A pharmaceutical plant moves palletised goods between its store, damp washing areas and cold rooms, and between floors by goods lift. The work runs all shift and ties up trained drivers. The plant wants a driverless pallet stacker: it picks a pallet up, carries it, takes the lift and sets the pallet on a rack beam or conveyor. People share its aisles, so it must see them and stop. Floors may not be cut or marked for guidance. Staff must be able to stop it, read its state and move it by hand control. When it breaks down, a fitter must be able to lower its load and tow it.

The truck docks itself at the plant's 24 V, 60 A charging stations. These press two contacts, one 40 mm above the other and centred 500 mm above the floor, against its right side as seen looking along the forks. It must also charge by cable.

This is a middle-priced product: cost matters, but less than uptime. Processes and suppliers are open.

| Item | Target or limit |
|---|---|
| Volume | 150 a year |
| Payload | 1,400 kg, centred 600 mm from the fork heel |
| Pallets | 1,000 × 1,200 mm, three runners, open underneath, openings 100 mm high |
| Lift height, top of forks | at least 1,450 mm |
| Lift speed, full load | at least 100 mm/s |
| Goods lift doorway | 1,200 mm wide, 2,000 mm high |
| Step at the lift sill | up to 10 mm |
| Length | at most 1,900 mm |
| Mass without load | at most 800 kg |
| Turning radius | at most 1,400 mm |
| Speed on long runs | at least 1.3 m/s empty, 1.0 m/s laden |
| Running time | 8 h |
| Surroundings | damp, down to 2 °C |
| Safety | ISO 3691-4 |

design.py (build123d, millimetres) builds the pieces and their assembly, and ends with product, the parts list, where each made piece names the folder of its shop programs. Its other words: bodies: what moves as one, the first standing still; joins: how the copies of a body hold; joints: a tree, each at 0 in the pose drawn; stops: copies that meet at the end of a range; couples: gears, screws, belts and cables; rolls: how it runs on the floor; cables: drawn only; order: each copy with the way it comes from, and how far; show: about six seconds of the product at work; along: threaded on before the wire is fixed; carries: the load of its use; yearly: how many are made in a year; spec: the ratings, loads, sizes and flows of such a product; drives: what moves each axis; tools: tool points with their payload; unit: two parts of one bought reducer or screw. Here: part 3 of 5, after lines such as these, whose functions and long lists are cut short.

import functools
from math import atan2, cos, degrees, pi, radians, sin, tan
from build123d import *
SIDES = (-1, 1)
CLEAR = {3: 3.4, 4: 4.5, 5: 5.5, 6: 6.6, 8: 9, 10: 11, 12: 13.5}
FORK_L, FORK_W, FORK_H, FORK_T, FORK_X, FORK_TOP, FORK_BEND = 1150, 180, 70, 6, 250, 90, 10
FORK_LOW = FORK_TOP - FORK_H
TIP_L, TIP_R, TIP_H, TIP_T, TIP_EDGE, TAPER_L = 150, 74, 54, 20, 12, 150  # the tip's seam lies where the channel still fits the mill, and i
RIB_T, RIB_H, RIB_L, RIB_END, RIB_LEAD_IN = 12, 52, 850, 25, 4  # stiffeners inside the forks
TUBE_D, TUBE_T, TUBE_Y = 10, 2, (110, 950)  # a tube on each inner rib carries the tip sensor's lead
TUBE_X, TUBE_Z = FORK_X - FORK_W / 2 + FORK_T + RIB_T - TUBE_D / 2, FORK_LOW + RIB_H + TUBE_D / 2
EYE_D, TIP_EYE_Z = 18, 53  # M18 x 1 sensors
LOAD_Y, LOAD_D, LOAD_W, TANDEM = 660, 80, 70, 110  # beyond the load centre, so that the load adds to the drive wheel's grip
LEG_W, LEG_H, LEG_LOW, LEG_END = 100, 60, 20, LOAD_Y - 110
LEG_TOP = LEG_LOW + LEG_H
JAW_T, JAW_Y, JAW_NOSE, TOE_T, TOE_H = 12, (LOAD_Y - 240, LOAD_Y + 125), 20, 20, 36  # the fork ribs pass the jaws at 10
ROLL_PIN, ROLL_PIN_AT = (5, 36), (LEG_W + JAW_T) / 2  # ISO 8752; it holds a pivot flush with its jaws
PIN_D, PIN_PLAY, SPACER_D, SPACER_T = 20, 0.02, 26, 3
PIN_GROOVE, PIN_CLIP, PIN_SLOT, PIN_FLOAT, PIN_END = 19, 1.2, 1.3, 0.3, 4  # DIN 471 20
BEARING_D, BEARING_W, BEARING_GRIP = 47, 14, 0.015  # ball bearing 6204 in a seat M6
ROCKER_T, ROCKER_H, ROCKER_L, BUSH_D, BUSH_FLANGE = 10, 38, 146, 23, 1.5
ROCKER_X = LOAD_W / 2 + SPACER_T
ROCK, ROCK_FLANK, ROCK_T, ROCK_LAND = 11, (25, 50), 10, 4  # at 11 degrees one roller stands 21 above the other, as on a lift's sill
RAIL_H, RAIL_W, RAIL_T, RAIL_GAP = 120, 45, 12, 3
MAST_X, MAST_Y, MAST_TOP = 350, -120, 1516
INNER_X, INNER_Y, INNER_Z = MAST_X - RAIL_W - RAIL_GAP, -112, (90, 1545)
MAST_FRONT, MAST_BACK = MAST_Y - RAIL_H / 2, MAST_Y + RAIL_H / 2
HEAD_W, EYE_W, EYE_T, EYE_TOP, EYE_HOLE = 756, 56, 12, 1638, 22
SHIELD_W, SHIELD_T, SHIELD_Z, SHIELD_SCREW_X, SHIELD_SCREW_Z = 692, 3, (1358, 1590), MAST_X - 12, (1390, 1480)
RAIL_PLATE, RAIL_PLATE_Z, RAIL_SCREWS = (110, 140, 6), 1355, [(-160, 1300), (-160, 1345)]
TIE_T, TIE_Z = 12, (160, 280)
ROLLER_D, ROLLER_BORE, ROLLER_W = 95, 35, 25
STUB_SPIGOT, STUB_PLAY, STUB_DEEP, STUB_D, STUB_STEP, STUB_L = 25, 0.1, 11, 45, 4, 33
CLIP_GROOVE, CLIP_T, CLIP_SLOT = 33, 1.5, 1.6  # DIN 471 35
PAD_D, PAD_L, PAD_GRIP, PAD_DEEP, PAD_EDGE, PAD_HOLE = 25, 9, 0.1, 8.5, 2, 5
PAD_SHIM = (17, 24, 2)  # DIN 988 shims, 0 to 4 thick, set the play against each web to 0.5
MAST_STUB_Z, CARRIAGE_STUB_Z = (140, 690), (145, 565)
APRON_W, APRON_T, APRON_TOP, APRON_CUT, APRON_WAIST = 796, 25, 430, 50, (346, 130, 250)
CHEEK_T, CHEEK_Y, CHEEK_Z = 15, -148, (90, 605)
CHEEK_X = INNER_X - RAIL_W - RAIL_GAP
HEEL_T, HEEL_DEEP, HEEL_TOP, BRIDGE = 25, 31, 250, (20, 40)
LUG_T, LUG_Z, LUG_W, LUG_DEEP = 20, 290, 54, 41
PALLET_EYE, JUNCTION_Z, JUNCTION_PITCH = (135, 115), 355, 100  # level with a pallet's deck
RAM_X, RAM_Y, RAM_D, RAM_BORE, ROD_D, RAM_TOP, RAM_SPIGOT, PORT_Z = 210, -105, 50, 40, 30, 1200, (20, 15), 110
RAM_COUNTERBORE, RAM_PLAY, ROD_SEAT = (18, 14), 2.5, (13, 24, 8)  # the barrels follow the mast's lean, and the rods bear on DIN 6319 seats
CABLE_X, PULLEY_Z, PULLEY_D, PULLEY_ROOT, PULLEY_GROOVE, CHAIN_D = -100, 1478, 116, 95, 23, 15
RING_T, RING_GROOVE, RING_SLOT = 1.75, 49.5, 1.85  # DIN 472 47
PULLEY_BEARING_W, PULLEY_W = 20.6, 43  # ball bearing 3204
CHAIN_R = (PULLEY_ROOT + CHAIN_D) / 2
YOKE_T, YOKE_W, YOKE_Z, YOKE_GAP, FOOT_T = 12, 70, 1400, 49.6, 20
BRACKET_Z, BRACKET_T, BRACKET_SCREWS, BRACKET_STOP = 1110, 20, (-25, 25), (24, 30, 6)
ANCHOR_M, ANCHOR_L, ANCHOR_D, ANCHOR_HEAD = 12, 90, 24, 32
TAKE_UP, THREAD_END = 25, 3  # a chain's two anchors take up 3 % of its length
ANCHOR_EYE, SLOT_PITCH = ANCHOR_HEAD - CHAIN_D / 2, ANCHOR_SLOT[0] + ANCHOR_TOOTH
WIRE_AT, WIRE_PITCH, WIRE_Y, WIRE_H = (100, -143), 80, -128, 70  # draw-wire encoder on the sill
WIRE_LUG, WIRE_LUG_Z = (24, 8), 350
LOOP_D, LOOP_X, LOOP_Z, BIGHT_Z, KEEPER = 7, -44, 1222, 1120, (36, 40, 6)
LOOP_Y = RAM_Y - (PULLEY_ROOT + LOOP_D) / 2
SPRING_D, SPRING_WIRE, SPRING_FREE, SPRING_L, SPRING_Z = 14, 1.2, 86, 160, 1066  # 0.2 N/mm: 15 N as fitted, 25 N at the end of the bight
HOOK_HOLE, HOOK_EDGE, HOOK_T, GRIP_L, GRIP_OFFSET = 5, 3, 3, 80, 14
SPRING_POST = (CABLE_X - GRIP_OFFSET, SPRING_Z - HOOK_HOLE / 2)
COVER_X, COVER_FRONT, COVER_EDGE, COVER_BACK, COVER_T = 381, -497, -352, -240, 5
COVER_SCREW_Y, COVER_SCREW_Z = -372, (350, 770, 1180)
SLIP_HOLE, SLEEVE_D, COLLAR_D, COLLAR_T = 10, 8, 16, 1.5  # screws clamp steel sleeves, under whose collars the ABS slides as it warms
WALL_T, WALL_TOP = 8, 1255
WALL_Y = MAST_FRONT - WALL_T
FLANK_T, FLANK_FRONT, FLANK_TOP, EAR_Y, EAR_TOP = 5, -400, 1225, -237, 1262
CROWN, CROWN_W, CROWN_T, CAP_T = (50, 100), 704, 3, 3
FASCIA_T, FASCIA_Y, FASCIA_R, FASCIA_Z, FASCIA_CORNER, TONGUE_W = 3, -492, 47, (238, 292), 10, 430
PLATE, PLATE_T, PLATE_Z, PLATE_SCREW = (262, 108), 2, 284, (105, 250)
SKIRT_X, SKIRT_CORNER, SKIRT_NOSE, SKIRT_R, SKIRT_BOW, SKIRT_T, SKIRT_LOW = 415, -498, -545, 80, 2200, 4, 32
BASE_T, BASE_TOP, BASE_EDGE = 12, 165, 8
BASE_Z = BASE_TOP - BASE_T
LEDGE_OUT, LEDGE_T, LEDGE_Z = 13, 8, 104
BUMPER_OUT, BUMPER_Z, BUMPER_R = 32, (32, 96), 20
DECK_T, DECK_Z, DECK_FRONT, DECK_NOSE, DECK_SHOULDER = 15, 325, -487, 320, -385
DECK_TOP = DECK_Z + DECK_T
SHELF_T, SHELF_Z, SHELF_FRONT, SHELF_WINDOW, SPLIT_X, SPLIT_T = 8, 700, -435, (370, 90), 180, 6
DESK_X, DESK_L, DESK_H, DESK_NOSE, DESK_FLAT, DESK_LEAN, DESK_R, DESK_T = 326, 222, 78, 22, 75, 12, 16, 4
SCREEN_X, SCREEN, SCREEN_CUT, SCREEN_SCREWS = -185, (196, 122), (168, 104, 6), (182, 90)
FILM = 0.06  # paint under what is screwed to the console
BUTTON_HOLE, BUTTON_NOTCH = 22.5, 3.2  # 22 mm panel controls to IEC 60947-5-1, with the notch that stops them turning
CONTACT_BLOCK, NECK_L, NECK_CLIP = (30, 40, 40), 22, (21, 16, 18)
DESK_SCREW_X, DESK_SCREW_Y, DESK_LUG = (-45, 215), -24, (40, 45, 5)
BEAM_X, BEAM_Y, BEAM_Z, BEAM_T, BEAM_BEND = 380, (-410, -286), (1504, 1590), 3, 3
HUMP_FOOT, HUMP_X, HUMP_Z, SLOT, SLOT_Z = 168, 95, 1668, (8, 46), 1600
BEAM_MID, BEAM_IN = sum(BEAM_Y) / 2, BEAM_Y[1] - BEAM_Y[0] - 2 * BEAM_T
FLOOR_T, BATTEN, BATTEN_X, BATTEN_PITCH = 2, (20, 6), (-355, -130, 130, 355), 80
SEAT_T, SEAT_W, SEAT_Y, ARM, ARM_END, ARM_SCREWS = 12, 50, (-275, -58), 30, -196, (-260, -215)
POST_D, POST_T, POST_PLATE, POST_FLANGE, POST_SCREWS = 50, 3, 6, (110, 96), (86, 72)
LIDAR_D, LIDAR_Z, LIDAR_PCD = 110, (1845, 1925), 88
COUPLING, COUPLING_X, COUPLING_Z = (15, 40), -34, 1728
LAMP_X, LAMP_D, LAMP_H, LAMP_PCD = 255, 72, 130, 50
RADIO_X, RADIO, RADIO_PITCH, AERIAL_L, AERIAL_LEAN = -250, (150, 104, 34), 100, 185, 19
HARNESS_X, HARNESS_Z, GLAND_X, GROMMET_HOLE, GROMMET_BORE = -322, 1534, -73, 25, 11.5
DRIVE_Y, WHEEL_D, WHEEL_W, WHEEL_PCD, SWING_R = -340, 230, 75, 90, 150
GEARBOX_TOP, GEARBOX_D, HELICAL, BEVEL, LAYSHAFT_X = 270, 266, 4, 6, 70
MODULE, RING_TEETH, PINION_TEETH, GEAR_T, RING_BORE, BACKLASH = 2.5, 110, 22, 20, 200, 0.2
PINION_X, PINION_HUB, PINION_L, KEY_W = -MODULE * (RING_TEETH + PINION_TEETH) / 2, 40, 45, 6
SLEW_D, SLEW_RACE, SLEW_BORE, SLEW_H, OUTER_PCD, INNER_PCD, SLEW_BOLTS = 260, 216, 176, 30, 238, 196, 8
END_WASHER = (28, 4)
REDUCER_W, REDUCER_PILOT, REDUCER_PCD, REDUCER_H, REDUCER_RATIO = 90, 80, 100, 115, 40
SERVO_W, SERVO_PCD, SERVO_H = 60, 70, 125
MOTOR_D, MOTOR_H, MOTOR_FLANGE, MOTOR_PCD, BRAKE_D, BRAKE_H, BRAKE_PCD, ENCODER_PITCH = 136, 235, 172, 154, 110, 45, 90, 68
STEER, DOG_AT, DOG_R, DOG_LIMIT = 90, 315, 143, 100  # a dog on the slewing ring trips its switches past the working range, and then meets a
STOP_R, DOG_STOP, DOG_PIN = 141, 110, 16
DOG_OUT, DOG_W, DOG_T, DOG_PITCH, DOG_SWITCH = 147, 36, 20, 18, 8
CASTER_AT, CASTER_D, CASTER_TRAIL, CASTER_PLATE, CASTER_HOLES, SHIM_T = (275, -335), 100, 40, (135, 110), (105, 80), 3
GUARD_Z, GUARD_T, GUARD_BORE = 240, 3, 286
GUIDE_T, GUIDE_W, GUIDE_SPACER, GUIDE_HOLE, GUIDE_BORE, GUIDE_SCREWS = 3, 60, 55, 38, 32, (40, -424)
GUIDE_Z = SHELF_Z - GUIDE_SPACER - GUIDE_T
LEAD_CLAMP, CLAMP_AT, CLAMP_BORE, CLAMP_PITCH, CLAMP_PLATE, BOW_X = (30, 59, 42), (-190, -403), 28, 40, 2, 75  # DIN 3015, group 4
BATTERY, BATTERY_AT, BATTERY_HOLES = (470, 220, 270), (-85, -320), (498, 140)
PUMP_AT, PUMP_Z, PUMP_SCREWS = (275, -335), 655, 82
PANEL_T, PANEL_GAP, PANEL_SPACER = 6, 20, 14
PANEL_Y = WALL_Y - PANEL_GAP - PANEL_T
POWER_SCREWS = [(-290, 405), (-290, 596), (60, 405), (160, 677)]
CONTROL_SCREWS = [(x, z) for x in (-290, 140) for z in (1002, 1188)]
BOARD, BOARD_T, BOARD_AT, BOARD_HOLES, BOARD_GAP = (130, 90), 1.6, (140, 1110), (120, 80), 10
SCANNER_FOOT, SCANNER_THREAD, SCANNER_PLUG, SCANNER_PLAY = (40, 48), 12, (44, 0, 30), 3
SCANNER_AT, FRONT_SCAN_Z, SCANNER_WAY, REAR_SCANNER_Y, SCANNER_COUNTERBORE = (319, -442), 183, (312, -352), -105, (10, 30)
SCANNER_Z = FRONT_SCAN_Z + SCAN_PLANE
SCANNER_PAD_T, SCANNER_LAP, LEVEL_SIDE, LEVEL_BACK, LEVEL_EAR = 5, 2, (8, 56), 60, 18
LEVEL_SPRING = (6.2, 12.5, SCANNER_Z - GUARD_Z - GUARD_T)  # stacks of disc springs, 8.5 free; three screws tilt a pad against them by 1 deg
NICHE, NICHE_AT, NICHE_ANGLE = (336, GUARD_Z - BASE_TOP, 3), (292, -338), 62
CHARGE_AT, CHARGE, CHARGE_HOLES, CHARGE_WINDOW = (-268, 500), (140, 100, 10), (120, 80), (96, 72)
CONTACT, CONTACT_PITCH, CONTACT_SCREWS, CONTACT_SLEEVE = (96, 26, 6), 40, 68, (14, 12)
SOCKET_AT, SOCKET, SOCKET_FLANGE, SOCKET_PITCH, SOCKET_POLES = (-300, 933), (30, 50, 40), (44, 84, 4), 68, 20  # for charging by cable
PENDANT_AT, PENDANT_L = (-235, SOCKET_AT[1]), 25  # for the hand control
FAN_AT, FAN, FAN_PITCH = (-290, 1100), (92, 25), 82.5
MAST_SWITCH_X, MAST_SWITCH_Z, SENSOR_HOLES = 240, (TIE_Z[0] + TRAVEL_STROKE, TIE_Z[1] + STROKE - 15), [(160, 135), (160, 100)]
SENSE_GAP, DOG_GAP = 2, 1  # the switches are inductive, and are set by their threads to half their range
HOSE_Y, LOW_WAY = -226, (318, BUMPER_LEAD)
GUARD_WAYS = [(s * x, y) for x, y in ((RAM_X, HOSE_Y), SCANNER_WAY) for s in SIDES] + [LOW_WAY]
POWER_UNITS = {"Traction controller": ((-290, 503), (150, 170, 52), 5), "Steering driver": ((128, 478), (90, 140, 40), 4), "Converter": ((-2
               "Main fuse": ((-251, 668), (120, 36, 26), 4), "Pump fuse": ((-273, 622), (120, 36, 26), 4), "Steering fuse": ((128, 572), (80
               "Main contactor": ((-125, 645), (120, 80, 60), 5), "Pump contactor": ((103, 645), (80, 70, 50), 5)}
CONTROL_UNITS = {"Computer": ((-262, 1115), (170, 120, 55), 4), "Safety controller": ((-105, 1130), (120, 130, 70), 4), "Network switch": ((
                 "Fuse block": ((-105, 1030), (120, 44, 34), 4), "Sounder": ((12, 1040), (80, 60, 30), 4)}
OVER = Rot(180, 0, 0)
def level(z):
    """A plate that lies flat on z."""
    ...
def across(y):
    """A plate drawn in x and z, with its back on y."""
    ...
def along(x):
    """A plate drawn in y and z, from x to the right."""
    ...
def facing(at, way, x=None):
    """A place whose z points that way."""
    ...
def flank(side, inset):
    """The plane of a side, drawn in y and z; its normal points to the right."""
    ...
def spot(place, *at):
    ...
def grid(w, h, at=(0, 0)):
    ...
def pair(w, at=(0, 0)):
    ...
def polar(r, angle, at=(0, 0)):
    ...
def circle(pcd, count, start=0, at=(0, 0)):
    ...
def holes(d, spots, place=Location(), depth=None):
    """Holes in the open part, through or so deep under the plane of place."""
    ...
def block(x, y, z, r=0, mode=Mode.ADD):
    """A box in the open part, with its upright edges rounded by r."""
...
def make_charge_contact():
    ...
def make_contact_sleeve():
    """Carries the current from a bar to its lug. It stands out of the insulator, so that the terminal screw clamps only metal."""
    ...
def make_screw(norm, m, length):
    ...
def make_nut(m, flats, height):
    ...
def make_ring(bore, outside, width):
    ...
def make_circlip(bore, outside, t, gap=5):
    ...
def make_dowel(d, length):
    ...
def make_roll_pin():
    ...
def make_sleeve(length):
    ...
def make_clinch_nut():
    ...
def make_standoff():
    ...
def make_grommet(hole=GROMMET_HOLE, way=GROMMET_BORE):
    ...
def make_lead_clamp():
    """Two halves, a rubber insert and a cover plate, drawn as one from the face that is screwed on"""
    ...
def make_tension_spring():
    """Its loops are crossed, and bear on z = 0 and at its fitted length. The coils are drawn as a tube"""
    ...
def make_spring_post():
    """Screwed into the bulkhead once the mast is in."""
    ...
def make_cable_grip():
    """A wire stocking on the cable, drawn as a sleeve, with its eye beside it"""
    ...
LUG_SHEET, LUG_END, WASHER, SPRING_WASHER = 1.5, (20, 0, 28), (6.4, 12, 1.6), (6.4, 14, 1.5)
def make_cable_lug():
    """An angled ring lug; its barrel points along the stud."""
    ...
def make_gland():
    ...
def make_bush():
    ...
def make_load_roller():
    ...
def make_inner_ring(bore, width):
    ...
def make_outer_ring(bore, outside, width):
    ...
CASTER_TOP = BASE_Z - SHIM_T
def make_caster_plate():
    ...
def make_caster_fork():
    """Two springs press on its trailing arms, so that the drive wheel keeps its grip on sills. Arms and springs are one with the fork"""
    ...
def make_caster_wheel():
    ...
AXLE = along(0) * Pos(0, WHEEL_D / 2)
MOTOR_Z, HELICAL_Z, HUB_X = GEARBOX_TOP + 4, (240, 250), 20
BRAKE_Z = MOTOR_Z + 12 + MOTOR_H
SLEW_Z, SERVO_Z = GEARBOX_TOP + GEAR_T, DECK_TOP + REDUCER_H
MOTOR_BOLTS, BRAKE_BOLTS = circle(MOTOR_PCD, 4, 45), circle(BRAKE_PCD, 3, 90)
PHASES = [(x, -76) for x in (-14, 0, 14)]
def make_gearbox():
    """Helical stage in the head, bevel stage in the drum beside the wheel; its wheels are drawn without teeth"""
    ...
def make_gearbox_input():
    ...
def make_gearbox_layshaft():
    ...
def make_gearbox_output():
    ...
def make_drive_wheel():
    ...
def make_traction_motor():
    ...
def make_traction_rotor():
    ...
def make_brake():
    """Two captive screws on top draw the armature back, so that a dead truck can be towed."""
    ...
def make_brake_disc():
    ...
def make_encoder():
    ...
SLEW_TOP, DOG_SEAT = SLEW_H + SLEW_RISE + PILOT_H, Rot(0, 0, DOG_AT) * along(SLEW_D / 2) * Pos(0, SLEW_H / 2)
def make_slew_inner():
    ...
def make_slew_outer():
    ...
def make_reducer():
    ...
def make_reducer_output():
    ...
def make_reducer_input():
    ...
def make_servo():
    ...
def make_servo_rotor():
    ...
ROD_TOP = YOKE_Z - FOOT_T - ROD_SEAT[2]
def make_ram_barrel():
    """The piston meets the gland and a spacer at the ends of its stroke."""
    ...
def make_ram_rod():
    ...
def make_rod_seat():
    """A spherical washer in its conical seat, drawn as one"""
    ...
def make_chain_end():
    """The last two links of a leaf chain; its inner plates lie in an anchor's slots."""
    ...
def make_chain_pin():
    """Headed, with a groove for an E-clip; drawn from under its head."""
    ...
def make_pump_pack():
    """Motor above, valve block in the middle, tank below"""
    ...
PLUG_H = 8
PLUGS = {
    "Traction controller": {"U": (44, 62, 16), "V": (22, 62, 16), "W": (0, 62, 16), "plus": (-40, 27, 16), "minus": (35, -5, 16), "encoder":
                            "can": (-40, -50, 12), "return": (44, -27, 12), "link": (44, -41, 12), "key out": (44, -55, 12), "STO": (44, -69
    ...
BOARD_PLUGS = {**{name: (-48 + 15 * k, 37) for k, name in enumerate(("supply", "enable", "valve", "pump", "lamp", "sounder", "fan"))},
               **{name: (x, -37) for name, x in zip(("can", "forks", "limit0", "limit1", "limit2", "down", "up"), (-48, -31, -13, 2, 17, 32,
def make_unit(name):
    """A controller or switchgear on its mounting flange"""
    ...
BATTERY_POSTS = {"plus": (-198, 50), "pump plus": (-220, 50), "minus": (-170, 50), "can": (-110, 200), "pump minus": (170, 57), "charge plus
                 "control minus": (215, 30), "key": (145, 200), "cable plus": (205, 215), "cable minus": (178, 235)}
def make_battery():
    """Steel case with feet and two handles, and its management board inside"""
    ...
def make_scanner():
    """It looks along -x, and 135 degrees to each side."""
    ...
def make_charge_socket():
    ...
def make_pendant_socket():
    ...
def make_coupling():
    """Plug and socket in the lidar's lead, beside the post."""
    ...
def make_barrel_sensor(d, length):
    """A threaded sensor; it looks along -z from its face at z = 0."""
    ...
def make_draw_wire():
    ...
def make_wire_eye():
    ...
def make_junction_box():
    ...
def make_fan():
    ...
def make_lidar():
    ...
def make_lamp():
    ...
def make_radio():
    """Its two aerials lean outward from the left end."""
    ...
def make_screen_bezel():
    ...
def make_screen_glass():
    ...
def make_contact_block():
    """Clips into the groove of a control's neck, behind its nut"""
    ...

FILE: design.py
def make_control(kind):
    """A 22 mm panel control with the lug that stops it turning."""
    root, near, far = NECK_CLIP
    with BuildPart() as control:
        revolve(turned((0, 0), (11, 0), (11, -near), (root / 2, -near), (root / 2, -far), (11, -far), (10, -NECK_L), (0, -NECK_L)), Axis.Z)
        boss(BUTTON_NOTCH - 0.4, (0.5 - DESK_T, 0), [(0, BUTTON_HOLE / 2)])
        if kind == "main stop":
            revolve(turned((0, 0), (27, 0), (25, 24), (12, 28), (12, 33), (27, 35), (28, 44), (22, 52), (10, 55), (0, 55)), Axis.Z)
        elif kind == "stop":
            revolve(turned((0, 0), (14.5, 0), (14.5, 10), (10, 11), (10, 16), (19, 17), (20, 24), (15, 29), (0, 31)), Axis.Z)
        else:
            boss(29, (0, 9), edge=1.5)
            boss(21, (5, 13), edge=1)
        if kind == "key":
            block(both(2.5), both(8), (13, 22))
            boss(24, both(4), [(0, 31)], along(0))
    return control.part


def make_bumper():
    """A rubber safety edge on its rail, bent to the skirt."""
    with BuildPart() as bumper:
        extrude(skirt_plan(BUMPER_OUT), amount=BUMPER_Z[1] - BUMPER_Z[0], dir=(0, 0, 1))
        fillet([e for e in bumper.edges() if e.center().Y < WALL_Y - 1 and abs(e.tangent_at(0.5).Z) < 0.1], BUMPER_R)
        extrude(skirt_plan(0), amount=BUMPER_Z[1] - BUMPER_Z[0], dir=(0, 0, 1), mode=Mode.SUBTRACT)
        for seat in bumper_seats():
            holes(6, [(0, 0)], level(-BUMPER_Z[0]) * seat, 12)
    return bumper.part


# ---------------------------------------------------------------- places

STEER_AXIS = Pos(0, DRIVE_Y, 0)
PINION_AXIS = Pos(PINION_X, DRIVE_Y, 0)
MESH = Rot(0, 0, 180 / PINION_TEETH)
PANEL_FACE = across(PANEL_Y)
DESK = TOP_FRAME
RIGHT_OUT, RIGHT_IN = flank(1, COVER_T), flank(1, COVER_T + FLANK_T)
CHARGER = RIGHT_OUT * Pos(*CHARGE_AT)
CROWN_Y = WALL_Y - CROWN[0] / 2
POST_FOOT = Pos(0, BEAM_MID, HUMP_Z)
BEAM_TOP = Pos(0, BEAM_MID, BEAM_Z[1])


def backward(x, y, z):
    return facing((x, y, z), (0, 1, 0))


def placed(piece, places):
    return [place * piece for place in places]


def on(place, spots, then=Location()):
    return [place * Pos(*p) * then for p in spots]


def outward(x, y, z, side):
    return facing((x, y, z), (side, 0, 0), (0, side, 0))


PIVOTS = [Pos(s * FORK_X, LOAD_Y, LOAD_D / 2) * along(0) for s in SIDES]
LOAD_AXLES = [pivot * Pos(*p) for pivot in PIVOTS for p in pair(TANDEM)]
YOKE_X = (-RAM_X, RAM_X, CABLE_X)
PULLEY_AXLES = [Pos(x, RAM_Y, PULLEY_Z) * along(0) for x in YOKE_X]
BEARINGS = [axle * level(z) for axle in LOAD_AXLES for z in (-LOAD_W / 2, LOAD_W / 2 - BEARING_W)]
PULLEY_BEARINGS = [axle * level(z) for axle in PULLEY_AXLES for z in (-RING_T / 2 - PULLEY_BEARING_W, RING_T / 2)]
PIN_CLIPS = [pin * turn * level(YOKE_GRIP / 2 + PIN_FLOAT + 0.05) for pin in PULLEY_AXLES for turn in (OVER, Location())]
SPACERS = [axle * Pos(0, 0, z) for axles, w in ((LOAD_AXLES, LOAD_W), (PULLEY_AXLES, 2 * PULLEY_BEARING_W + RING_T)) for axle in axles for z in (-w / 2 - SPACER_T, w / 2)]
STUBS = [outward(s * x, y, z, s) for x, y, heights in ((INNER_X, MAST_Y, MAST_STUB_Z), (CHEEK_X, INNER_Y, CARRIAGE_STUB_Z)) for s in SIDES for z in heights]
CASTERS = [Pos(s * CASTER_AT[0], CASTER_AT[1], 0) for s in SIDES]
RAMS = [Pos(s * RAM_X, RAM_Y, 0) for s in SIDES]
NUT_H = 10.8
ANCHOR_SEATS = [(Pos(s * RAM_X, RAM_Y + way * CHAIN_R, z), t) for way, z, t in ((-1, BRACKET_Z, BRACKET_T), (1, LUG_Z, LUG_T)) for s in SIDES]
ANCHORS = [seat * Pos(0, 0, t + NUT_H + TAKE_UP + THREAD_END) for seat, t in ANCHOR_SEATS]
CHAIN_PINS = [anchor * level(ANCHOR_EYE) * along(ANCHOR_D / 2) for anchor in ANCHORS]
SCANNERS = [seat * OVER for seat in scanner_seats(SCANNER_Z)] + [Pos(0, REAR_SCANNER_Y, LEG_TOP) * Rot(0, 0, -90)]
LEVELLERS = [p for seat in scanner_seats(0) for p in on(seat, LEVEL_SPOTS)]
SPRING_FOOT, GRIP_Z = Pos(SPRING_POST[0], LOOP_Y, SPRING_Z), SPRING_Z + SPRING_L + HOOK_HOLE / 2
CLAMP_SEAT, SOCKET_SEAT, PENDANT_SEAT = Pos(*CLAMP_AT, SHELF_Z) * OVER, RIGHT_OUT * Pos(*SOCKET_AT), RIGHT_OUT * Pos(*PENDANT_AT)
SWITCH_L, EYE_L = 48, 50
LIMIT_Z, SWITCH_Y = SLEW_Z + (SLEW_H + DOG_T) / 2 + DOG_GAP, INNER_Y - RAIL_H / 2 - SENSE_GAP
MAST_SWITCHES = [(MAST_SWITCH_X, z) for z in MAST_SWITCH_Z]
WIRE_SEAT, LUG_SEAT = Pos(*WIRE_AT, LEG_TOP), CHARGER * level(CHARGE[2] - CONTACT_SLEEVE[1])
EYES = on(across(FORK_L - 0.5), pair(2 * FORK_X, (0, TIP_EYE_Z))) + on(across(-2), pair(2 * PALLET_EYE[0], (0, PALLET_EYE[1])))
CONTROLS = [DESK * seat * level(FILM) for seat in control_seats()]
PLATE_SPOTS = pair(2 * PLATE_SCREW[0], (0, PLATE_SCREW[1]))
BOARD_SPOTS = grid(*BOARD_HOLES, BOARD_AT)
UNITS = POWER_UNITS | CONTROL_UNITS
CONSOLE_SLEEVES = on(DESK * level(DESK_H + FILM), [(x, DESK_SCREW_Y) for x in DESK_SCREW_X])
COVER_SLEEVES = [p for s in SIDES for p in on(flank(s, 0), [(COVER_SCREW_Y, z) for z in COVER_SCREW_Z], OVER if s < 0 else Location())]


def unit_place(name):
    return PANEL_FACE * Pos(*UNITS[name][0])


def unit_screws(units, m):
    return on(across(PANEL_Y - 3), [p for at, size, own in units.values() if own == m for p in unit_holes(size, at)])


# Screws by their job: standard, thread, length, and where each head bears. Class 8.8 or better; in metal they are set with medium thread-locker.
SCREWS = {
    "Axle set screw": ("ISO4026", 5, 8, [pivot * facing((s * ROCKER_L / 2 - s * PIN_PLAY / 2, 0, k * (ROCKER_X + ROCKER_T / 2)), (s, 0, 0)) for pivot in PIVOTS for s in SIDES for k in SIDES]),
    "Caster screw": ("ISO4762", 10, 20, [p for c in CASTERS for p in on(c * level(CASTER_TOP - 6), grid(*CASTER_HOLES), OVER)]),
    "Bumper screw": ("ISO4762", 6, 12, [seat * Pos(0, 0, SKIRT_T) for seat in bumper_seats()]),
    "Scanner screw": ("ISO4762", 5, 40, on(SCANNERS[2] * level(SCANNER_COUNTERBORE[1] - LEG_H), SCANNER_HOLES, OVER)),
    "Guard screw": ("ISO7380", 5, 16, [p for seat in scanner_seats(SCANNER_Z + SCANNER_PAD_T) for p in on(seat, SCANNER_HOLES)]),
    "Level screw": ("ISO4762", 6, 25, [p * level(SCANNER_Z + SCANNER_PAD_T) for p in LEVELLERS]),
    "Guide screw": ("ISO4762", 6, 65, on(level(GUIDE_Z), GUIDE_SPOTS, OVER)),
    "Clamp screw": ("ISO4762", 6, 50, on(CLAMP_SEAT * level(LEAD_CLAMP[2] + CLAMP_PLATE), CLAMP_HOLES)),
    "Socket screw": ("ISO7380", 5, 10, on(SOCKET_SEAT * level(SOCKET_FLANGE[2]), SOCKET_HOLES)),
    "Wheel screw": ("ISO4762", 12, 25, on(STEER_AXIS * AXLE * level(HUB_X - 12), circle(WHEEL_PCD, 5, 90), OVER)),
    "Ring screw": ("ISO4762", 8, 55, on(STEER_AXIS * level(SLEW_Z + SLEW_H - 9), circle(OUTER_PCD, SLEW_BOLTS, 22.5))),
    "Dog screw": ("ISO10642", 6, 30, on(STEER_AXIS * level(SLEW_Z) * DOG_SEAT * level(DOG_OUT - SLEW_D / 2), pair(DOG_PITCH))),
    "Deck screw": ("ISO4762", 8, 30, on(STEER_AXIS * level(DECK_TOP), circle(INNER_PCD, SLEW_BOLTS, 22.5))),
    "Motor screw": ("ISO4762", 6, 25, on(STEER_AXIS * level(MOTOR_Z + 12), MOTOR_BOLTS)),
    "Brake screw": ("ISO4762", 5, 55, on(STEER_AXIS * level(BRAKE_Z + BRAKE_H), BRAKE_BOLTS)),
    "Encoder screw": ("ISO4762", 3, 8, on(STEER_AXIS * level(BRAKE_Z + BRAKE_H + 2), pair(ENCODER_PITCH))),
    "Pinion screw": ("ISO4762", 6, 20, [PINION_AXIS * level(GEARBOX_TOP - END_WASHER[1]) * OVER]),
    "Reducer screw": ("ISO4762", 6, 25, on(PINION_AXIS * level(DECK_TOP + 12), circle(REDUCER_PCD, 4, 45))),
    "Servo screw": ("ISO4762", 5, 16, on(PINION_AXIS * level(SERVO_Z + 8), circle(SERVO_PCD, 4, 45))),
    "Ram screw": ("ISO4762", 10, 50, [ram * level(LEG_LOW + RAM_COUNTERBORE[1]) * OVER for ram in RAMS]),
    "Rod screw": ("ISO4762", 12, 50, [ram * level(YOKE_Z) for ram in RAMS]),  # only snug, so that the seats can rock
    "Bracket screw": ("ISO4762", 10, 25, on(across(WALL_Y), [(s * RAM_X + x, BRACKET_Z + BRACKET_T / 2) for s in SIDES for x in BRACKET_SCREWS])),
    "Wire screw": ("ISO4762", 4, 12, on(WIRE_SEAT * level(4), pair(WIRE_PITCH))),
    "Rail screw": ("ISO4762", 8, 16, [outward(s * (MAST_X + RAIL_PLATE[2]), y, z, s) for s in SIDES for y, z in RAIL_SCREWS]),
    "Shield screw": ("ISO7380", 6, 12, on(across(MAST_FRONT - EYE_T - SHIELD_T), SHIELD_SPOTS)),
    "Junction screw": ("ISO4762", 5, 12, on(across(-APRON_T - 3), pair(JUNCTION_PITCH, (CABLE_X, JUNCTION_Z)))),
    "Pump screw": ("ISO4762", 10, 20, on(along(SPLIT_X), pair(PUMP_SCREWS, (PUMP_AT[1], PUMP_Z)), OVER)),
    "Battery screw": ("ISO4017", 8, 12, on(level(SHELF_Z + SHELF_T + 4), grid(*BATTERY_HOLES, BATTERY_AT))),
    "Panel screw": ("ISO4762", 6, 35, on(PANEL_FACE, POWER_SCREWS + CONTROL_SCREWS)),
    "Power screw": ("ISO4762", 5, 10, unit_screws(POWER_UNITS, 5)),
    "Driver screw": ("ISO4762", 4, 10, unit_screws(POWER_UNITS, 4)),
    "Control screw": ("ISO4762", 4, 10, unit_screws(CONTROL_UNITS, 4)),
    "Board screw": ("ISO4762", 3, 6, on(across(PANEL_Y - BOARD_GAP - BOARD_T), BOARD_SPOTS)),
    "Charger screw": ("ISO7380", 5, 16, on(CHARGER * level(CHARGE[2]), grid(*CHARGE_HOLES))),
    "Contact screw": ("ISO10642", 6, 30, on(CHARGER * level(CHARGE[2] + CONTACT[2]), CONTACT_SPOTS + TERMINALS)),
    "Fan screw": ("ISO7380", 4, 16, on(RIGHT_OUT, grid(FAN_PITCH, FAN_PITCH, FAN_AT))),
    "Arm screw": ("ISO4762", 8, 40, [Pos(s * (MAST_X + ARM / 2), y, MAST_TOP + ARM) for s in SIDES for y in ARM_SCREWS]),
    "Post screw": ("ISO7380", 6, 16, on(POST_FOOT * level(POST_PLATE), grid(*POST_SCREWS))),
    "Lidar screw": ("ISO7380", 5, 12, on(Pos(0, BEAM_MID, LIDAR_Z[0] - POST_PLATE), circle(LIDAR_PCD, 3, 90), OVER)),
    "Head screw": ("ISO4762", 4, 10, on(BEAM_TOP * level(-BEAM_T), circle(LAMP_PCD, 4, 45, (LAMP_X, 0)) + pair(RADIO_PITCH, (RADIO_X, 0)), OVER)),
    "Floor screw": ("ISO7380", 5, 8, on(Pos(0, BEAM_MID, BEAM_Z[0]), [(x, s * BATTEN_PITCH / 2) for x in BATTEN_X for s in SIDES], OVER)),
    "Screen screw": ("ISO7380", 4, 10, on(DESK * WELL_FLOOR * level(-DESK_T), grid(*SCREEN_SCREWS), OVER)),
    "Console screw": ("ISO7380", 5, 12, [p * level(COLLAR_T) for p in CONSOLE_SLEEVES]),
    "Cover screw": ("ISO7380", 5, 12, [p * level(COLLAR_T) for p in COVER_SLEEVES]),
    "Plate screw": ("ISO7380", 6, 30, on(across(FASCIA_Y - PANEL_GAP - PLATE_T), PLATE_SPOTS))}


def screws(name):
    return placed(make_screw(*SCREWS[name][:3]), SCREWS[name][3])


if __name__ == "__main__":
    assembly = Compound(children=[
        Pos(0, MAST_Y, LEG_LOW) * make_sill(),  # Sill-1
        *placed(make_leg(), [Pos(s * FORK_X, MAST_BACK, LEG_LOW) for s in SIDES]),  # Leg
        *placed(make_leg_jaw(), [pivot * level(z) for pivot in PIVOTS for z in (-LEG_W / 2 - JAW_T, LEG_W / 2)]),  # Leg jaw
        *placed(make_leg_toe(), on(across(JAW_Y[1]), pair(2 * FORK_X, (0, LEG_TOP - TOE_H / 2)))),  # Leg toe
        *placed(make_outer_rail(), [Pos(s * MAST_X, MAST_Y, LEG_TOP) * Rot(0, 0, 90 * s) for s in SIDES]),  # Outer rail
        *placed(make_rail_plate(), [along(-MAST_X - RAIL_PLATE[2]), along(MAST_X)]),  # Rail plate

        *placed(make_lifting_eye(), [Pos(s * MAST_X, MAST_FRONT - EYE_T / 2, MAST_TOP) * Rot(0, 0, 90 - 90 * s) * across(EYE_T / 2) for s in SIDES]),  # Lifting eye
        *placed(make_beam_seat(), [Pos(s * (MAST_X + SEAT_W / 2), 0, MAST_TOP - SEAT_T / 2) * Rot(0, 90 - 90 * s, 0) * level(-SEAT_T / 2) for s in SIDES]),  # Beam seat
        across(MAST_FRONT - EYE_T) * make_chain_shield(),  # Chain shield-1
        across(MAST_FRONT) * make_bulkhead(),  # Bulkhead-1
        level(BASE_Z) * make_base_plate(),  # Base plate-1
        level(SKIRT_LOW) * make_skirt(),  # Skirt-1
        level(LEDGE_Z) * make_ledge(),  # Ledge-1
        flank(-1, COVER_T) * make_left_flank(),  # Left flank-1
        RIGHT_IN * make_right_flank(),  # Right flank-1
        level(BASE_TOP) * make_fascia(),  # Fascia-1
        *placed(make_niche_wall(), [Pos(s * NICHE_AT[0], NICHE_AT[1], BASE_TOP) * Rot(0, 0, s * NICHE_ANGLE) * across(0) for s in SIDES]),  # Niche wall
        level(GUARD_Z) * make_guard(),  # Guard-1
        *placed(make_scanner_pad(), scanner_seats(SCANNER_Z)),  # Scanner pad
        *placed(make_ring(*LEVEL_SPRING), [p * level(GUARD_Z + GUARD_T) for p in LEVELLERS]),  # Disc stack
        level(DECK_Z) * make_deck(),  # Deck-1
        along(SPLIT_X) * make_partition(),  # Partition-1
        level(SHELF_Z) * make_shelf(),  # Shelf-1
        level(GUIDE_Z) * make_lead_guide(),  # Lead guide-1
        *placed(make_ring(CLEAR[6], PANEL_SPACER, GUIDE_SPACER), on(level(GUIDE_Z + GUIDE_T), GUIDE_SPOTS)),  # Guide spacer
        STEER_AXIS * level(GUIDE_Z + GUIDE_T) * make_grommet(GUIDE_HOLE, GUIDE_BORE),  # Guide grommet-1
        CLAMP_SEAT * make_lead_clamp(),  # Lead clamp-1
        backward(SPRING_POST[0], MAST_FRONT, SPRING_POST[1]) * make_spring_post(),  # Spring post-1
        SPRING_FOOT * make_tension_spring(),  # Tension spring-1
        Pos(CABLE_X, LOOP_Y, GRIP_Z) * make_cable_grip(),  # Cable grip-1
        Pos(0, CROWN_Y, WALL_TOP + CROWN[1] / 2) * make_crown(),  # Crown-1
        *placed(make_crown_cap(), [outward(s * CROWN_W / 2, CROWN_Y, WALL_TOP + CROWN[1] / 2, s) for s in SIDES]),  # Crown cap
        *placed(make_corner_cap(), [level(EAR_TOP - CAP_T / 2) * Rot(0, 90 - 90 * s, 0) * level(-CAP_T / 2) for s in SIDES]),  # Corner cap
        *placed(make_bracket_stop(), on(across(MAST_FRONT + BRACKET_STOP[2]), [(s * RAM_X + x, BRACKET_Z + BRACKET_T) for s in SIDES for x in BRACKET_SCREWS])),  # Bracket stop
        *placed(make_console_lug(), [DESK * Pos(x, 0, DESK_H - DESK_T - DESK_LUG[2]) for x in DESK_SCREW_X]),  # Console lug
        *placed(make_rocker_plate(), [pivot * level(z) for pivot in PIVOTS for z in (-ROCKER_X - ROCKER_T, ROCKER_X)]),  # Rocker plate
        *placed(make_bush(), [pivot * turn * level(ROCKER_X) for pivot in PIVOTS for turn in (OVER, Location())]),  # Rocker bush
        *placed(make_rocker_pivot(), PIVOTS),  # Rocker pivot
        *placed(make_roll_pin(), [pivot * level(ROLL_PIN_AT) * across(0) for pivot in PIVOTS]),  # Roll pin
        *placed(make_rocker_stop(), [pivot * level(z) for pivot in PIVOTS for z in (-LEG_W / 2, LEG_W / 2 - ROCK_T)]),  # Rocker stop
        *placed(make_circlip(PIN_GROOVE, 24, PIN_CLIP), PIN_CLIPS),  # Pin circlip
        *placed(make_roller_axle(), LOAD_AXLES),  # Roller axle
        *placed(make_load_roller(), LOAD_AXLES),  # Load roller
        *placed(make_ring(PIN_D, 28.6, BEARING_W), BEARINGS),  # Bearing inner ring
        *placed(make_ring(29.2, BEARING_D, BEARING_W), BEARINGS),  # Bearing outer ring
        *placed(make_bearing_spacer(), SPACERS),  # Bearing spacer
        *placed(make_caster_shim(), [c * level(CASTER_TOP) for c in CASTERS]),  # Caster shim
        *placed(make_caster_plate(), CASTERS),  # Caster plate
        *placed(make_caster_fork(), CASTERS),  # Caster fork
        *placed(make_caster_wheel(), [c * Pos(0, CASTER_TRAIL, CASTER_D / 2) * along(0) for c in CASTERS]),  # Caster wheel
        level(BUMPER_Z[0]) * make_bumper(),  # Bumper-1
        STEER_AXIS * make_gearbox(),  # Gearbox-1
        STEER_AXIS * make_gearbox_input(),  # Gearbox input-1
        STEER_AXIS * Pos(LAYSHAFT_X, 0, 0) * make_gearbox_layshaft(),  # Gearbox layshaft-1
        STEER_AXIS * AXLE * make_gearbox_output(),  # Gearbox output-1
        STEER_AXIS * AXLE * make_drive_wheel(),  # Drive wheel-1
        STEER_AXIS * level(MOTOR_Z) * make_traction_motor(),  # Traction motor-1
        STEER_AXIS * level(MOTOR_Z) * make_traction_rotor(),  # Traction rotor-1
        STEER_AXIS * level(BRAKE_Z) * make_brake(),  # Brake-1
        STEER_AXIS * level(BRAKE_Z) * make_brake_disc(),  # Brake disc-1
        STEER_AXIS * level(BRAKE_Z + BRAKE_H) * make_encoder(),  # Motor encoder-1
        STEER_AXIS * level(GEARBOX_TOP) * make_steering_gear(),  # Steering gear-1
        STEER_AXIS * level(SLEW_Z) * make_slew_outer(),  # Slewing outer ring-1
        STEER_AXIS * level(SLEW_Z) * make_slew_inner(),  # Slewing inner ring-1
        STEER_AXIS * level(SLEW_Z + (SLEW_H - DOG_T) / 2) * Rot(0, 0, DOG_AT) * make_stop_dog(),  # Stop dog-1
        *placed(make_dowel(DOG_PIN, 40), [STEER_AXIS * Pos(*polar(STOP_R, DOG_AT + s * DOG_STOP), DECK_TOP - 40) for s in SIDES]),  # Steering stop
        PINION_AXIS * MESH * level(GEARBOX_TOP) * make_steering_pinion(),  # Steering pinion-1
        PINION_AXIS * level(GEARBOX_TOP - END_WASHER[1]) * make_pinion_washer(),  # Pinion washer-1
        PINION_AXIS * level(DECK_TOP) * make_reducer(),  # Reducer-1
        PINION_AXIS * MESH * level(DECK_TOP) * make_reducer_output(),  # Reducer output-1
        PINION_AXIS * level(DECK_TOP) * make_reducer_input(),  # Reducer input-1
        PINION_AXIS * level(SERVO_Z) * make_servo(),  # Steering servo-1
        PINION_AXIS * level(SERVO_Z) * make_servo_rotor(),  # Servo rotor-1
        Pos(-INNER_X, INNER_Y, INNER_Z[0]) * Rot(0, 0, -90) * make_left_inner_rail(),  # Left inner rail-1
        Pos(INNER_X, INNER_Y, INNER_Z[0]) * Rot(0, 0, 90) * make_right_inner_rail(),  # Right inner rail-1
        Pos(0, INNER_Y, INNER_Z[1]) * along(0) * make_mast_head(),  # Mast head-1
        across(INNER_Y - RAIL_H / 2 + TIE_T) * make_mast_tie(),  # Mast tie-1
        *placed(make_yoke_plate(), [axle * level(z) for axle in PULLEY_AXLES for z in (-YOKE_GAP / 2 - YOKE_T, YOKE_GAP / 2)]),  # Yoke plate
        *placed(make_yoke_foot(), [ram * level(YOKE_Z - FOOT_T) for ram in RAMS]),  # Yoke foot
        Pos(CABLE_X, RAM_Y, INNER_Z[1] - KEEPER[2]) * make_cable_keeper(),  # Cable keeper-1
        *placed(make_pulley(), PULLEY_AXLES),  # Pulley
        *placed(make_circlip(41, RING_GROOVE, RING_T), [axle * level(-RING_T / 2) for axle in PULLEY_AXLES]),  # Pulley circlip
        *placed(make_inner_ring(PIN_D, PULLEY_BEARING_W), PULLEY_BEARINGS),  # Pulley inner ring
        *placed(make_outer_ring(PIN_D, BEARING_D, PULLEY_BEARING_W), PULLEY_BEARINGS),  # Pulley outer ring
        *placed(make_pulley_pin(), PULLEY_AXLES),  # Pulley pin
        *placed(make_roller_stub(), STUBS),  # Roller stub
        *placed(make_inner_ring(ROLLER_BORE, ROLLER_W), [stub * level(STUB_STEP) for stub in STUBS]),  # Roller inner ring
        *placed(make_outer_ring(ROLLER_BORE, ROLLER_D, ROLLER_W), [stub * level(STUB_STEP) for stub in STUBS]),  # Mast roller
        *placed(make_circlip(CLIP_GROOVE, 41, CLIP_T), [stub * level(STUB_STEP + ROLLER_W + 0.05) for stub in STUBS]),  # Roller circlip
        *placed(make_ring(*PAD_SHIM), [stub * level(STUB_L - PAD_DEEP) for stub in STUBS]),  # Pad shim
        *placed(make_thrust_pad(), [stub * level(STUB_L - PAD_DEEP + PAD_SHIM[2]) for stub in STUBS]),  # Thrust pad
        *placed(make_ram_barrel(), RAMS),  # Ram barrel
        *placed(make_ram_rod(), RAMS),  # Ram rod
        *placed(make_rod_seat(), [ram * level(ROD_TOP) for ram in RAMS]),  # Rod seat
        *placed(make_chain_bracket(), [ram * level(BRACKET_Z + BRACKET_T / 2) * Rot(0, 90 - 90 * s, 0) * level(-BRACKET_T / 2) for ram, s in zip(RAMS, SIDES)]),  # Chain bracket
        *placed(make_chain_anchor(), ANCHORS),  # Chain anchor
        *placed(make_chain_end(), ANCHORS),  # Leaf chain end
        *placed(make_chain_pin(), CHAIN_PINS),  # Chain pin
        *placed(make_circlip(5, 11, 0.7, 4), [pin * level(-ANCHOR_D - 0.92) for pin in CHAIN_PINS]),  # Chain clip
        *placed(make_nut(ANCHOR_M, 18, NUT_H), [seat * level(z) for seat, t in ANCHOR_SEATS for z in (t, -NUT_H, -2 * NUT_H)]),  # Anchor nut
        across(0) * make_carriage_plate(),  # Carriage plate-1
        *placed(make_carriage_cheek(), [along(-CHEEK_X), along(CHEEK_X - CHEEK_T)]),  # Carriage cheek
        *placed(make_heel_rib(), [Pos(s * FORK_X, -APRON_T, 0) * along(k * (FORK_W - HEEL_T) / 2 - HEEL_T / 2) for s in SIDES for k in SIDES]),  # Heel rib
        *placed(make_heel_bridge(), [Pos(s * FORK_X, -APRON_T, CHEEK_Z[0]) for s in SIDES]),  # Heel bridge
        Pos(WIRE_AT[0], 0, WIRE_LUG_Z) * make_wire_lug(),  # Wire lug-1
        *placed(make_chain_lug(), [Pos(s * RAM_X, 0, LUG_Z + LUG_T / 2) * Rot(0, 90 - 90 * s, 0) * level(-LUG_T / 2) for s in SIDES]),  # Chain lug
        *placed(make_fork(), [facing((s * FORK_X, 0, FORK_LOW), (0, 1, 0), (-1, 0, 0)) for s in SIDES]),  # Fork
        *placed(make_fork_rib(), [Pos(s * FORK_X, 0, FORK_LOW) * along(k * (FORK_W / 2 - FORK_T - RIB_T / 2) - RIB_T / 2) for s in SIDES for k in SIDES]),  # Fork rib
        *placed(make_lead_tube(), [backward(s * TUBE_X, TUBE_Y[0], TUBE_Z) for s in SIDES]),  # Lead tube
        *placed(make_tip_plate(), [Pos(s * FORK_X, FORK_L - TIP_L, FORK_TOP - TIP_T) for s in SIDES]),  # Tip plate
        *placed(make_tip_band(), [Pos(s * FORK_X, FORK_L - TIP_L, FORK_TOP - TIP_H) for s in SIDES]),  # Tip band
        *placed(make_barrel_sensor(EYE_D, EYE_L), EYES),  # Fork sensor
        *placed(make_nut(EYE_D, 24, 4), [eye * level(z) for eye, z in zip(EYES, (FORK_T - 0.5,) * 2 + (APRON_T - 2,) * 2)]),  # Sensor nut
        across(-APRON_T) * Pos(CABLE_X, JUNCTION_Z) * make_junction_box(),  # Junction box-1
        *placed(make_barrel_sensor(12, SWITCH_L), on(across(SWITCH_Y), MAST_SWITCHES)),  # Limit switch
        *placed(make_nut(12, 18, 6), on(across(WALL_Y), MAST_SWITCHES)),  # Switch nut
        *placed(make_barrel_sensor(DOG_SWITCH, SWITCH_L), on(level(LIMIT_Z), LIMIT_SPOTS)),  # Steering switch
        *placed(make_nut(DOG_SWITCH, 13, 4), on(level(DECK_TOP), LIMIT_SPOTS)),  # Deck nut
        WIRE_SEAT * make_draw_wire(),  # Height encoder-1
        Pos(WIRE_AT[0], WIRE_Y, WIRE_LUG_Z) * OVER * make_wire_eye(),  # Wire eye-1
        *placed(make_gland(), [across(WALL_Y) * Pos(LOOP_X, LOOP_Z), *on(across(MAST_FRONT), SENSOR_HOLES, OVER)]),  # Cable gland
        *placed(make_scanner(), SCANNERS),  # Obstacle scanner
        Pos(*PUMP_AT, PUMP_Z) * make_pump_pack(),  # Pump pack-1
        Pos(*BATTERY_AT, SHELF_Z + SHELF_T) * make_battery(),  # Battery-1
        across(PANEL_Y + PANEL_T) * make_power_panel(),  # Power panel-1
        across(PANEL_Y + PANEL_T) * make_control_panel(),  # Control panel-1
        *placed(make_panel_spacer(), on(across(WALL_Y), POWER_SCREWS + CONTROL_SCREWS) + on(across(FASCIA_Y), PLATE_SPOTS)),  # Panel spacer
        unit_place("Traction controller") * make_unit("Traction controller"),  # Traction controller-1
        unit_place("Steering driver") * make_unit("Steering driver"),  # Steering driver-1
        unit_place("Converter") * make_unit("Converter"),  # Converter-1
        unit_place("Main fuse") * make_unit("Main fuse"),  # Main fuse-1
        unit_place("Pump fuse") * make_unit("Pump fuse"),  # Pump fuse-1
        unit_place("Main contactor") * make_unit("Main contactor"),  # Main contactor-1
        unit_place("Pump contactor") * make_unit("Pump contactor"),  # Pump contactor-1
        unit_place("Steering fuse") * make_unit("Steering fuse"),  # Steering fuse-1
        unit_place("Computer") * make_unit("Computer"),  # Computer-1
        unit_place("Safety controller") * make_unit("Safety controller"),  # Safety controller-1
        unit_place("Network switch") * make_unit("Network switch"),  # Network switch-1
        unit_place("Fuse block") * make_unit("Fuse block"),  # Fuse block-1
        unit_place("Sounder") * make_unit("Sounder"),  # Sounder-1
        *placed(make_standoff(), on(PANEL_FACE, BOARD_SPOTS)),  # Standoff
        across(PANEL_Y - BOARD_GAP) * Pos(*BOARD_AT) * make_interface_board(),  # Interface board-1
        CHARGER * make_charge_block(),  # Charge block-1
        *placed(make_charge_contact(), [CHARGER * Pos(0, s * CONTACT_PITCH / 2, CHARGE[2]) for s in SIDES]),  # Charge contact
        *placed(make_contact_sleeve(), on(LUG_SEAT, TERMINALS)),  # Contact sleeve
        *placed(make_cable_lug(), on(LUG_SEAT, TERMINALS, OVER)),  # Cable lug
        *placed(make_ring(*SPRING_WASHER), on(LUG_SEAT * level(-LUG_SHEET), TERMINALS, OVER)),  # Terminal washer
        *placed(make_ring(*WASHER), on(CHARGER, CONTACT_SPOTS, OVER)),  # Contact washer
        *placed(make_nut(6, 10, 5.2), on(CHARGER * level(-WASHER[2]), CONTACT_SPOTS, OVER) + on(LUG_SEAT * level(-LUG_SHEET - SPRING_WASHER[2]), TERMINALS, OVER)),  # Contact nut
        RIGHT_IN * Pos(*FAN_AT) * OVER * make_fan(),  # Fan-1
        SOCKET_SEAT * make_charge_socket(),  # Charge socket-1
        PENDANT_SEAT * make_pendant_socket(),  # Pendant socket-1
        across(BEAM_Y[0] + BEAM_T) * Pos(0, BEAM_Z[0]) * make_beam_front(),  # Beam front-1
        across(BEAM_Y[1]) * Pos(0, BEAM_Z[0]) * make_beam_back(),  # Beam back-1
        across(BEAM_Y[1] - BEAM_T) * Pos(0, BEAM_Z[0]) * make_beam_top(),  # Beam top-1
        *placed(make_beam_batten(), [Pos(x, BEAM_MID, BEAM_Z[0] + FLOOR_T) for x in BATTEN_X]),  # Beam batten
        Pos(0, BEAM_MID, BEAM_Z[0]) * make_beam_floor(),  # Beam floor-1
        *placed(make_beam_arm(), [Pos(s * (MAST_X + ARM / 2), BEAM_Y[1], MAST_TOP + ARM / 2) for s in SIDES]),  # Beam arm

        *placed(make_clinch_nut(), on(POST_FOOT * level(-BEAM_T), grid(*POST_SCREWS), OVER) + on(across(FASCIA_Y + FASCIA_T), PLATE_SPOTS, OVER) + [p * level(GUARD_Z) * OVER for p in LEVELLERS]),  # Clinch nut
        *placed(make_grommet(), [POST_FOOT * Pos(GLAND_X, 0), backward(HARNESS_X, BEAM_Y[1], HARNESS_Z), Pos(HARNESS_X, CROWN_Y, WALL_TOP + CROWN[1]), Pos(HARNESS_X, CROWN_Y, WALL_TOP) * OVER, *on(level(GUARD_Z + GUARD_T), GUARD_WAYS)]),  # Grommet
        POST_FOOT * make_post_flange(),  # Post flange-1
        POST_FOOT * level(POST_PLATE) * make_post(),  # Post-1
        POST_FOOT * level(POST_PLATE + POST_L) * make_lidar_seat(),  # Lidar seat-1
        Pos(0, BEAM_MID, LIDAR_Z[0]) * make_lidar(),  # Lidar-1
        Pos(COUPLING_X, BEAM_MID, COUPLING_Z) * make_coupling(),  # Lidar coupling-1
        BEAM_TOP * Pos(LAMP_X, 0) * make_lamp(),  # Signal lamp-1
        BEAM_TOP * Pos(RADIO_X, 0) * make_radio(),  # Radio-1
        make_cover(),  # Cover-1
        DESK * make_console(),  # Console-1
        DESK * WELL_FLOOR * make_screen_bezel(),  # Screen-1
        DESK * WELL_FLOOR * make_screen_glass(),  # Screen glass-1
        CONTROLS[0] * make_control("main stop"),  # Main stop-1
        CONTROLS[1] * make_control("key"),  # Key switch-1
        *placed(make_control("button"), CONTROLS[2:4]),  # Push button
        *placed(make_control("stop"), CONTROLS[4:]),  # Side stop
        *placed(make_ring(22, 28, 6), [seat * level(-FILM - DESK_T - 6) for seat in CONTROLS] + [PENDANT_SEAT * level(-FLANK_T - 6)]),  # Control nut
        *placed(make_contact_block(), CONTROLS),  # Contact block
        across(FASCIA_Y - PANEL_GAP) * Pos(0, PLATE_Z) * make_number_plate(),  # Number plate-1
        *screws("Axle set screw"),  # Axle set screw
        *placed(make_sleeve(DESK_T + FILM), CONSOLE_SLEEVES),  # Console sleeve
        *placed(make_sleeve(COVER_T), COVER_SLEEVES),  # Cover sleeve
        *screws("Caster screw"),  # Caster screw
        *screws("Bumper screw"),  # Bumper screw
        *screws("Scanner screw"),  # Scanner screw
        *screws("Guard screw"),  # Guard screw
        *screws("Level screw"),  # Level screw
        *screws("Guide screw"),  # Guide screw
        *screws("Clamp screw"),  # Clamp screw
        *screws("Socket screw"),  # Socket screw
        *screws("Rail screw"),  # Rail screw
        *screws("Shield screw"),  # Shield screw
        *screws("Wheel screw"),  # Wheel screw
        *screws("Ring screw"),  # Ring screw
        *screws("Dog screw"),  # Dog screw
        *screws("Deck screw"),  # Deck screw
        *screws("Motor screw"),  # Motor screw
        *screws("Brake screw"),  # Brake screw
        *screws("Encoder screw"),  # Encoder screw
        *screws("Pinion screw"),  # Pinion screw
        *screws("Reducer screw"),  # Reducer screw
        *screws("Servo screw"),  # Servo screw
        *screws("Ram screw"),  # Ram screw
        *screws("Rod screw"),  # Rod screw
        *screws("Bracket screw"),  # Bracket screw
        *screws("Wire screw"),  # Wire screw
        *screws("Junction screw"),  # Junction screw
        *screws("Pump screw"),  # Pump screw
        *screws("Battery screw"),  # Battery screw
        *screws("Panel screw"),  # Panel screw
        *screws("Power screw"),  # Power screw
        *screws("Driver screw"),  # Driver screw
        *screws("Control screw"),  # Control screw
        *screws("Board screw"),  # Board screw
        *screws("Charger screw"),  # Charger screw
        *screws("Contact screw"),  # Contact screw
        *screws("Fan screw"),  # Fan screw
        *screws("Arm screw"),  # Arm screw
        *screws("Post screw"),  # Post screw
        *screws("Lidar screw"),  # Lidar screw
        *screws("Head screw"),  # Head screw
        *screws("Floor screw"),  # Floor screw
        *screws("Screen screw"),  # Screen screw
        *screws("Console screw"),  # Console screw
        *screws("Cover screw"),  # Cover screw
        *screws("Plate screw"),  # Plate screw
    ])


# ---------------------------------------------------------------- cable ways

RED, BLACK, GREY, ORANGE, GREEN = (colour + " rubber" for colour in ("red", "black", "grey", "orange", "green"))
FRONT_WAY, LANE_Y, TOP_Y, SAFE = -462, -446, -345, "Safety controller"


def bends(d, corners, body="chassis"):
    """Points and directions along straight runs, with the corners rounded by up to four diameters."""
    at = [Vector(c) for c in corners]
    ways = [(b - a).normalized() for a, b in zip(at, at[1:])]
    need = [0, *(tan(radians(a.get_angle(b)) / 2) for a, b in zip(ways, ways[1:])), 0]
    room = [((b - a).length - 0.5) / max(p + q, 1e-6) for a, b, p, q in zip(at, at[1:], need, need[1:])]
    points = [(at[0], ways[0])]
    for k in range(1, len(at) - 1):
        reach = need[k] * min(4 * d, room[k - 1], room[k])
        points += [(at[k] - ways[k - 1] * reach, ways[k - 1]), (at[k] + ways[k] * reach, ways[k])] * (reach > 0.2)
    return [[body, [round(v, 2) for v in p], [round(v, 3) for v in w]] for p, w in points + [(at[-1], ways[-1])]]


def lead(d, finish, *corners, body="chassis"):
    return {"d": d, "finish": finish, "through": bends(d, corners, body)}


def plug(unit, name):
    """The mouth of a plug or terminal; they all face the cover. The board's leads end at its face, inside their sockets"""
    if unit == "Board":
        return spot(across(PANEL_Y - BOARD_GAP - BOARD_T) * Pos(*BOARD_AT), *BOARD_PLUGS[name])
    if unit == "Battery":
        return spot(Pos(*BATTERY_AT, SHELF_Z + SHELF_T) * across(-BATTERY[1] / 2), *BATTERY_POSTS[name], PLUG_H)
    return spot(unit_place(unit), *PLUGS[unit][name][:2], UNITS[unit][1][2] + PLUG_H)


def out(unit, name, y):
    """From a plug straight forward to y."""
    x, _, z = plug(unit, name)
    return [plug(unit, name), (x, y, z)]


def link(d, finish, a, b, y, *via):
    """From one plug to another, in the plane y and by way of these (x, z)."""
    return lead(d, finish, *out(*a, y), *((x, y, z) for x, z in via), *out(*b, y)[::-1])


def riser(a, y, lane):
    """From a plug of the control panel to the head of a lane at (x, y)."""
    z = plug(*a)[2]
    return [*out(*a, y), (lane[0], y, z), (*lane, z)]


def trunk(d, a, x, b, y=LANE_Y):
    """From a plug of the control panel down lane x in front of the battery, and in the plane y to a plug of the power panel."""
    z = plug(*b)[2]
    return lead(d, GREY, *riser(a, TOP_Y, (x, LANE_Y)), (x, LANE_Y, z), *[(x, y, z)] * (y != LANE_Y), *out(*b, y)[::-1])


def from_above(a, y, z):
    """From height z down to a plug."""
    return [(plug(*a)[0], y, z), *out(*a, y)[::-1]]


def over_pulley(d, finish, x, start, end):
    r = (PULLEY_ROOT + d) / 2
    wrap = [["inner mast", [x, round(RAM_Y - r * cos(radians(a)), 2), round(PULLEY_Z + r * sin(radians(a)), 2)], [0, round(sin(radians(a)), 3), round(cos(radians(a)), 3)]] for a in range(0, 181, 45)]
    return {"d": d, "finish": finish, "through": start + wrap + [["carriage", [x, RAM_Y + r, end], [0, 0, -1]]]}


def steering_loop(d, finish, place, start, end):
    """From the turning drive to its place (x, y) in the eye on the steering axis, round the bow and through the clamp. end gives the rest of its way."""
    (u, v), eye = place, GUIDE_Z - 3
    y, z = CLAMP_AT[1] - v, SHELF_Z - LEAD_CLAMP[2] / 2 - u
    turning = bends(d, [*((x, DRIVE_Y + y, z) for x, y, z in start), (u, DRIVE_Y + v, eye)], "steering")
    fixed = bends(d, [(u, DRIVE_Y + v, eye), (u, DRIVE_Y + v, z), (BOW_X + v, DRIVE_Y + v, z), (BOW_X + v, y, z), *end(y, z)])
    return {"d": d, "finish": finish, "through": turning[:-1] + fixed[2:]}


def phase_lead(k, name):
    (x, y), place, (px, py, pz), drop = PHASES[k], (8.5 * (k - 1), -3), plug("Traction controller", name), -258 + 9 * k
    return steering_loop(8, ORANGE, place, [(x, y, BRAKE_Z - 5), (x, y, 584), (*place, 617)], lambda y, z: [(drop, y, z), (drop, y, 625), (px, y, pz), (px, py, pz)])


def to_traction(y, z):
    x, _, height = end = plug("Traction controller", "encoder")
    return (-226, y, z), (-226, y, height), (x, y + 50, height), end


def to_safety(name, x):
    return lambda y, z: [(x, y, z), (x, LANE_Y, z), *riser((SAFE, name), TOP_Y, (x, LANE_Y))[::-1]]


def head_lead(finish, k, start, end):
    """Through the beam, down in front of the left rail and through the crown."""
    u, v = polar(3.2, 270 + 120 * k)
    x, z, low = HARNESS_X + u, HARNESS_Z + v, LOOP_Z + 10 - 7 * k
    return lead(5, finish, *start, (*start[-1][:2], z), (x, start[-1][1], z), (x, CROWN_Y + v, z), (x, CROWN_Y + v, low), (x, -300 - 6 * k, low), *from_above(end, -300 - 6 * k, low))


def console_lead(k):
    """From a control's contact block through the notch in the cover to the safety controller; from the key to the battery."""
    y, z, deep = -319 - 5 * k, 1236 - 5 * k, CONTACT_BLOCK[2]
    start = [spot(CONTROLS[k], 0, 0, -deep - v) if k < 4 else spot(CONTROLS[k], -CONTACT_BLOCK[0] / 2 - v, 0, 5 - deep) for v in (0, 12)]
    end = from_above(("Battery", "key"), FRONT_WAY - 10, 1180) if k == 1 else from_above((SAFE, f"in{k}"), y, z)
    return lead(4, GREY, *start, (*start[-1][:2], z), *end)


def scanner_lead(k, *way):
    """Through the guard, beside a front scanner, to its plug."""
    end = [spot(SCANNERS[k] * Pos(x, 0, 0), *SCANNER_PLUG) for x in (18, 0)]
    up = SIDES[k] * SCANNER_WAY[0], SCANNER_WAY[1]
    return lead(5, GREY, *way, (*up, way[-1][2]), (*up, end[0][2]), *end)


def sill_lead(name, k, y, *end):
    """Down behind the pump, and through a gland to a unit on the sill."""
    lane, (x, z) = (LOW_WAY[0] - 1.5, LOW_WAY[1] + y), SENSOR_HOLES[k]
    return lead(5, GREY, *riser((SAFE, name), TOP_Y, lane), (*lane, z), (x, lane[1], z), (x, end[0][1], z), *end)


def tip_lead(s):
    """Through the foot of the leg's notch and through the tube in a fork."""
    x, y, tube, sensor = CABLE_X + 24 * s, -45, s * TUBE_X, FORK_L - 0.5 - EYE_L
    drop, across_z = s * (FORK_X - LEG_W / 2 - 10), LUG_Z - 20
    start = [(x, y, JUNCTION_Z - 32), (x, y, across_z)] if s < 0 else [(x, y, JUNCTION_Z - 32), (x, y, LUG_Z + 12), (140, y, LUG_Z + 12), (155, y, across_z)]
    return lead(4, BLACK, *start, (drop, y, across_z), (drop, -51, 160), (drop, -51, FORK_LOW + 9), (drop, 15, FORK_LOW + 9), (drop - 5 * s, 60, TUBE_Z), (tube, TUBE_Y[0] - 15, TUBE_Z),
                (tube, TUBE_Y[1] + 12, TUBE_Z), (tube + 15 * s, FORK_L - TIP_L, TIP_EYE_Z + 5), (s * FORK_X, sensor - 20, TIP_EYE_Z), (s * FORK_X, sensor, TIP_EYE_Z), body="carriage")


def pallet_lead(s):
    x, (px, pz) = CABLE_X + 10 * s, PALLET_EYE
    return lead(4, BLACK, (x, -58, JUNCTION_Z - 32), (x, -58, LUG_Z + 5), (s * px, -72, LUG_Z + 5), (s * px, -72, pz), (s * px, -2 - EYE_L, pz), body="carriage")
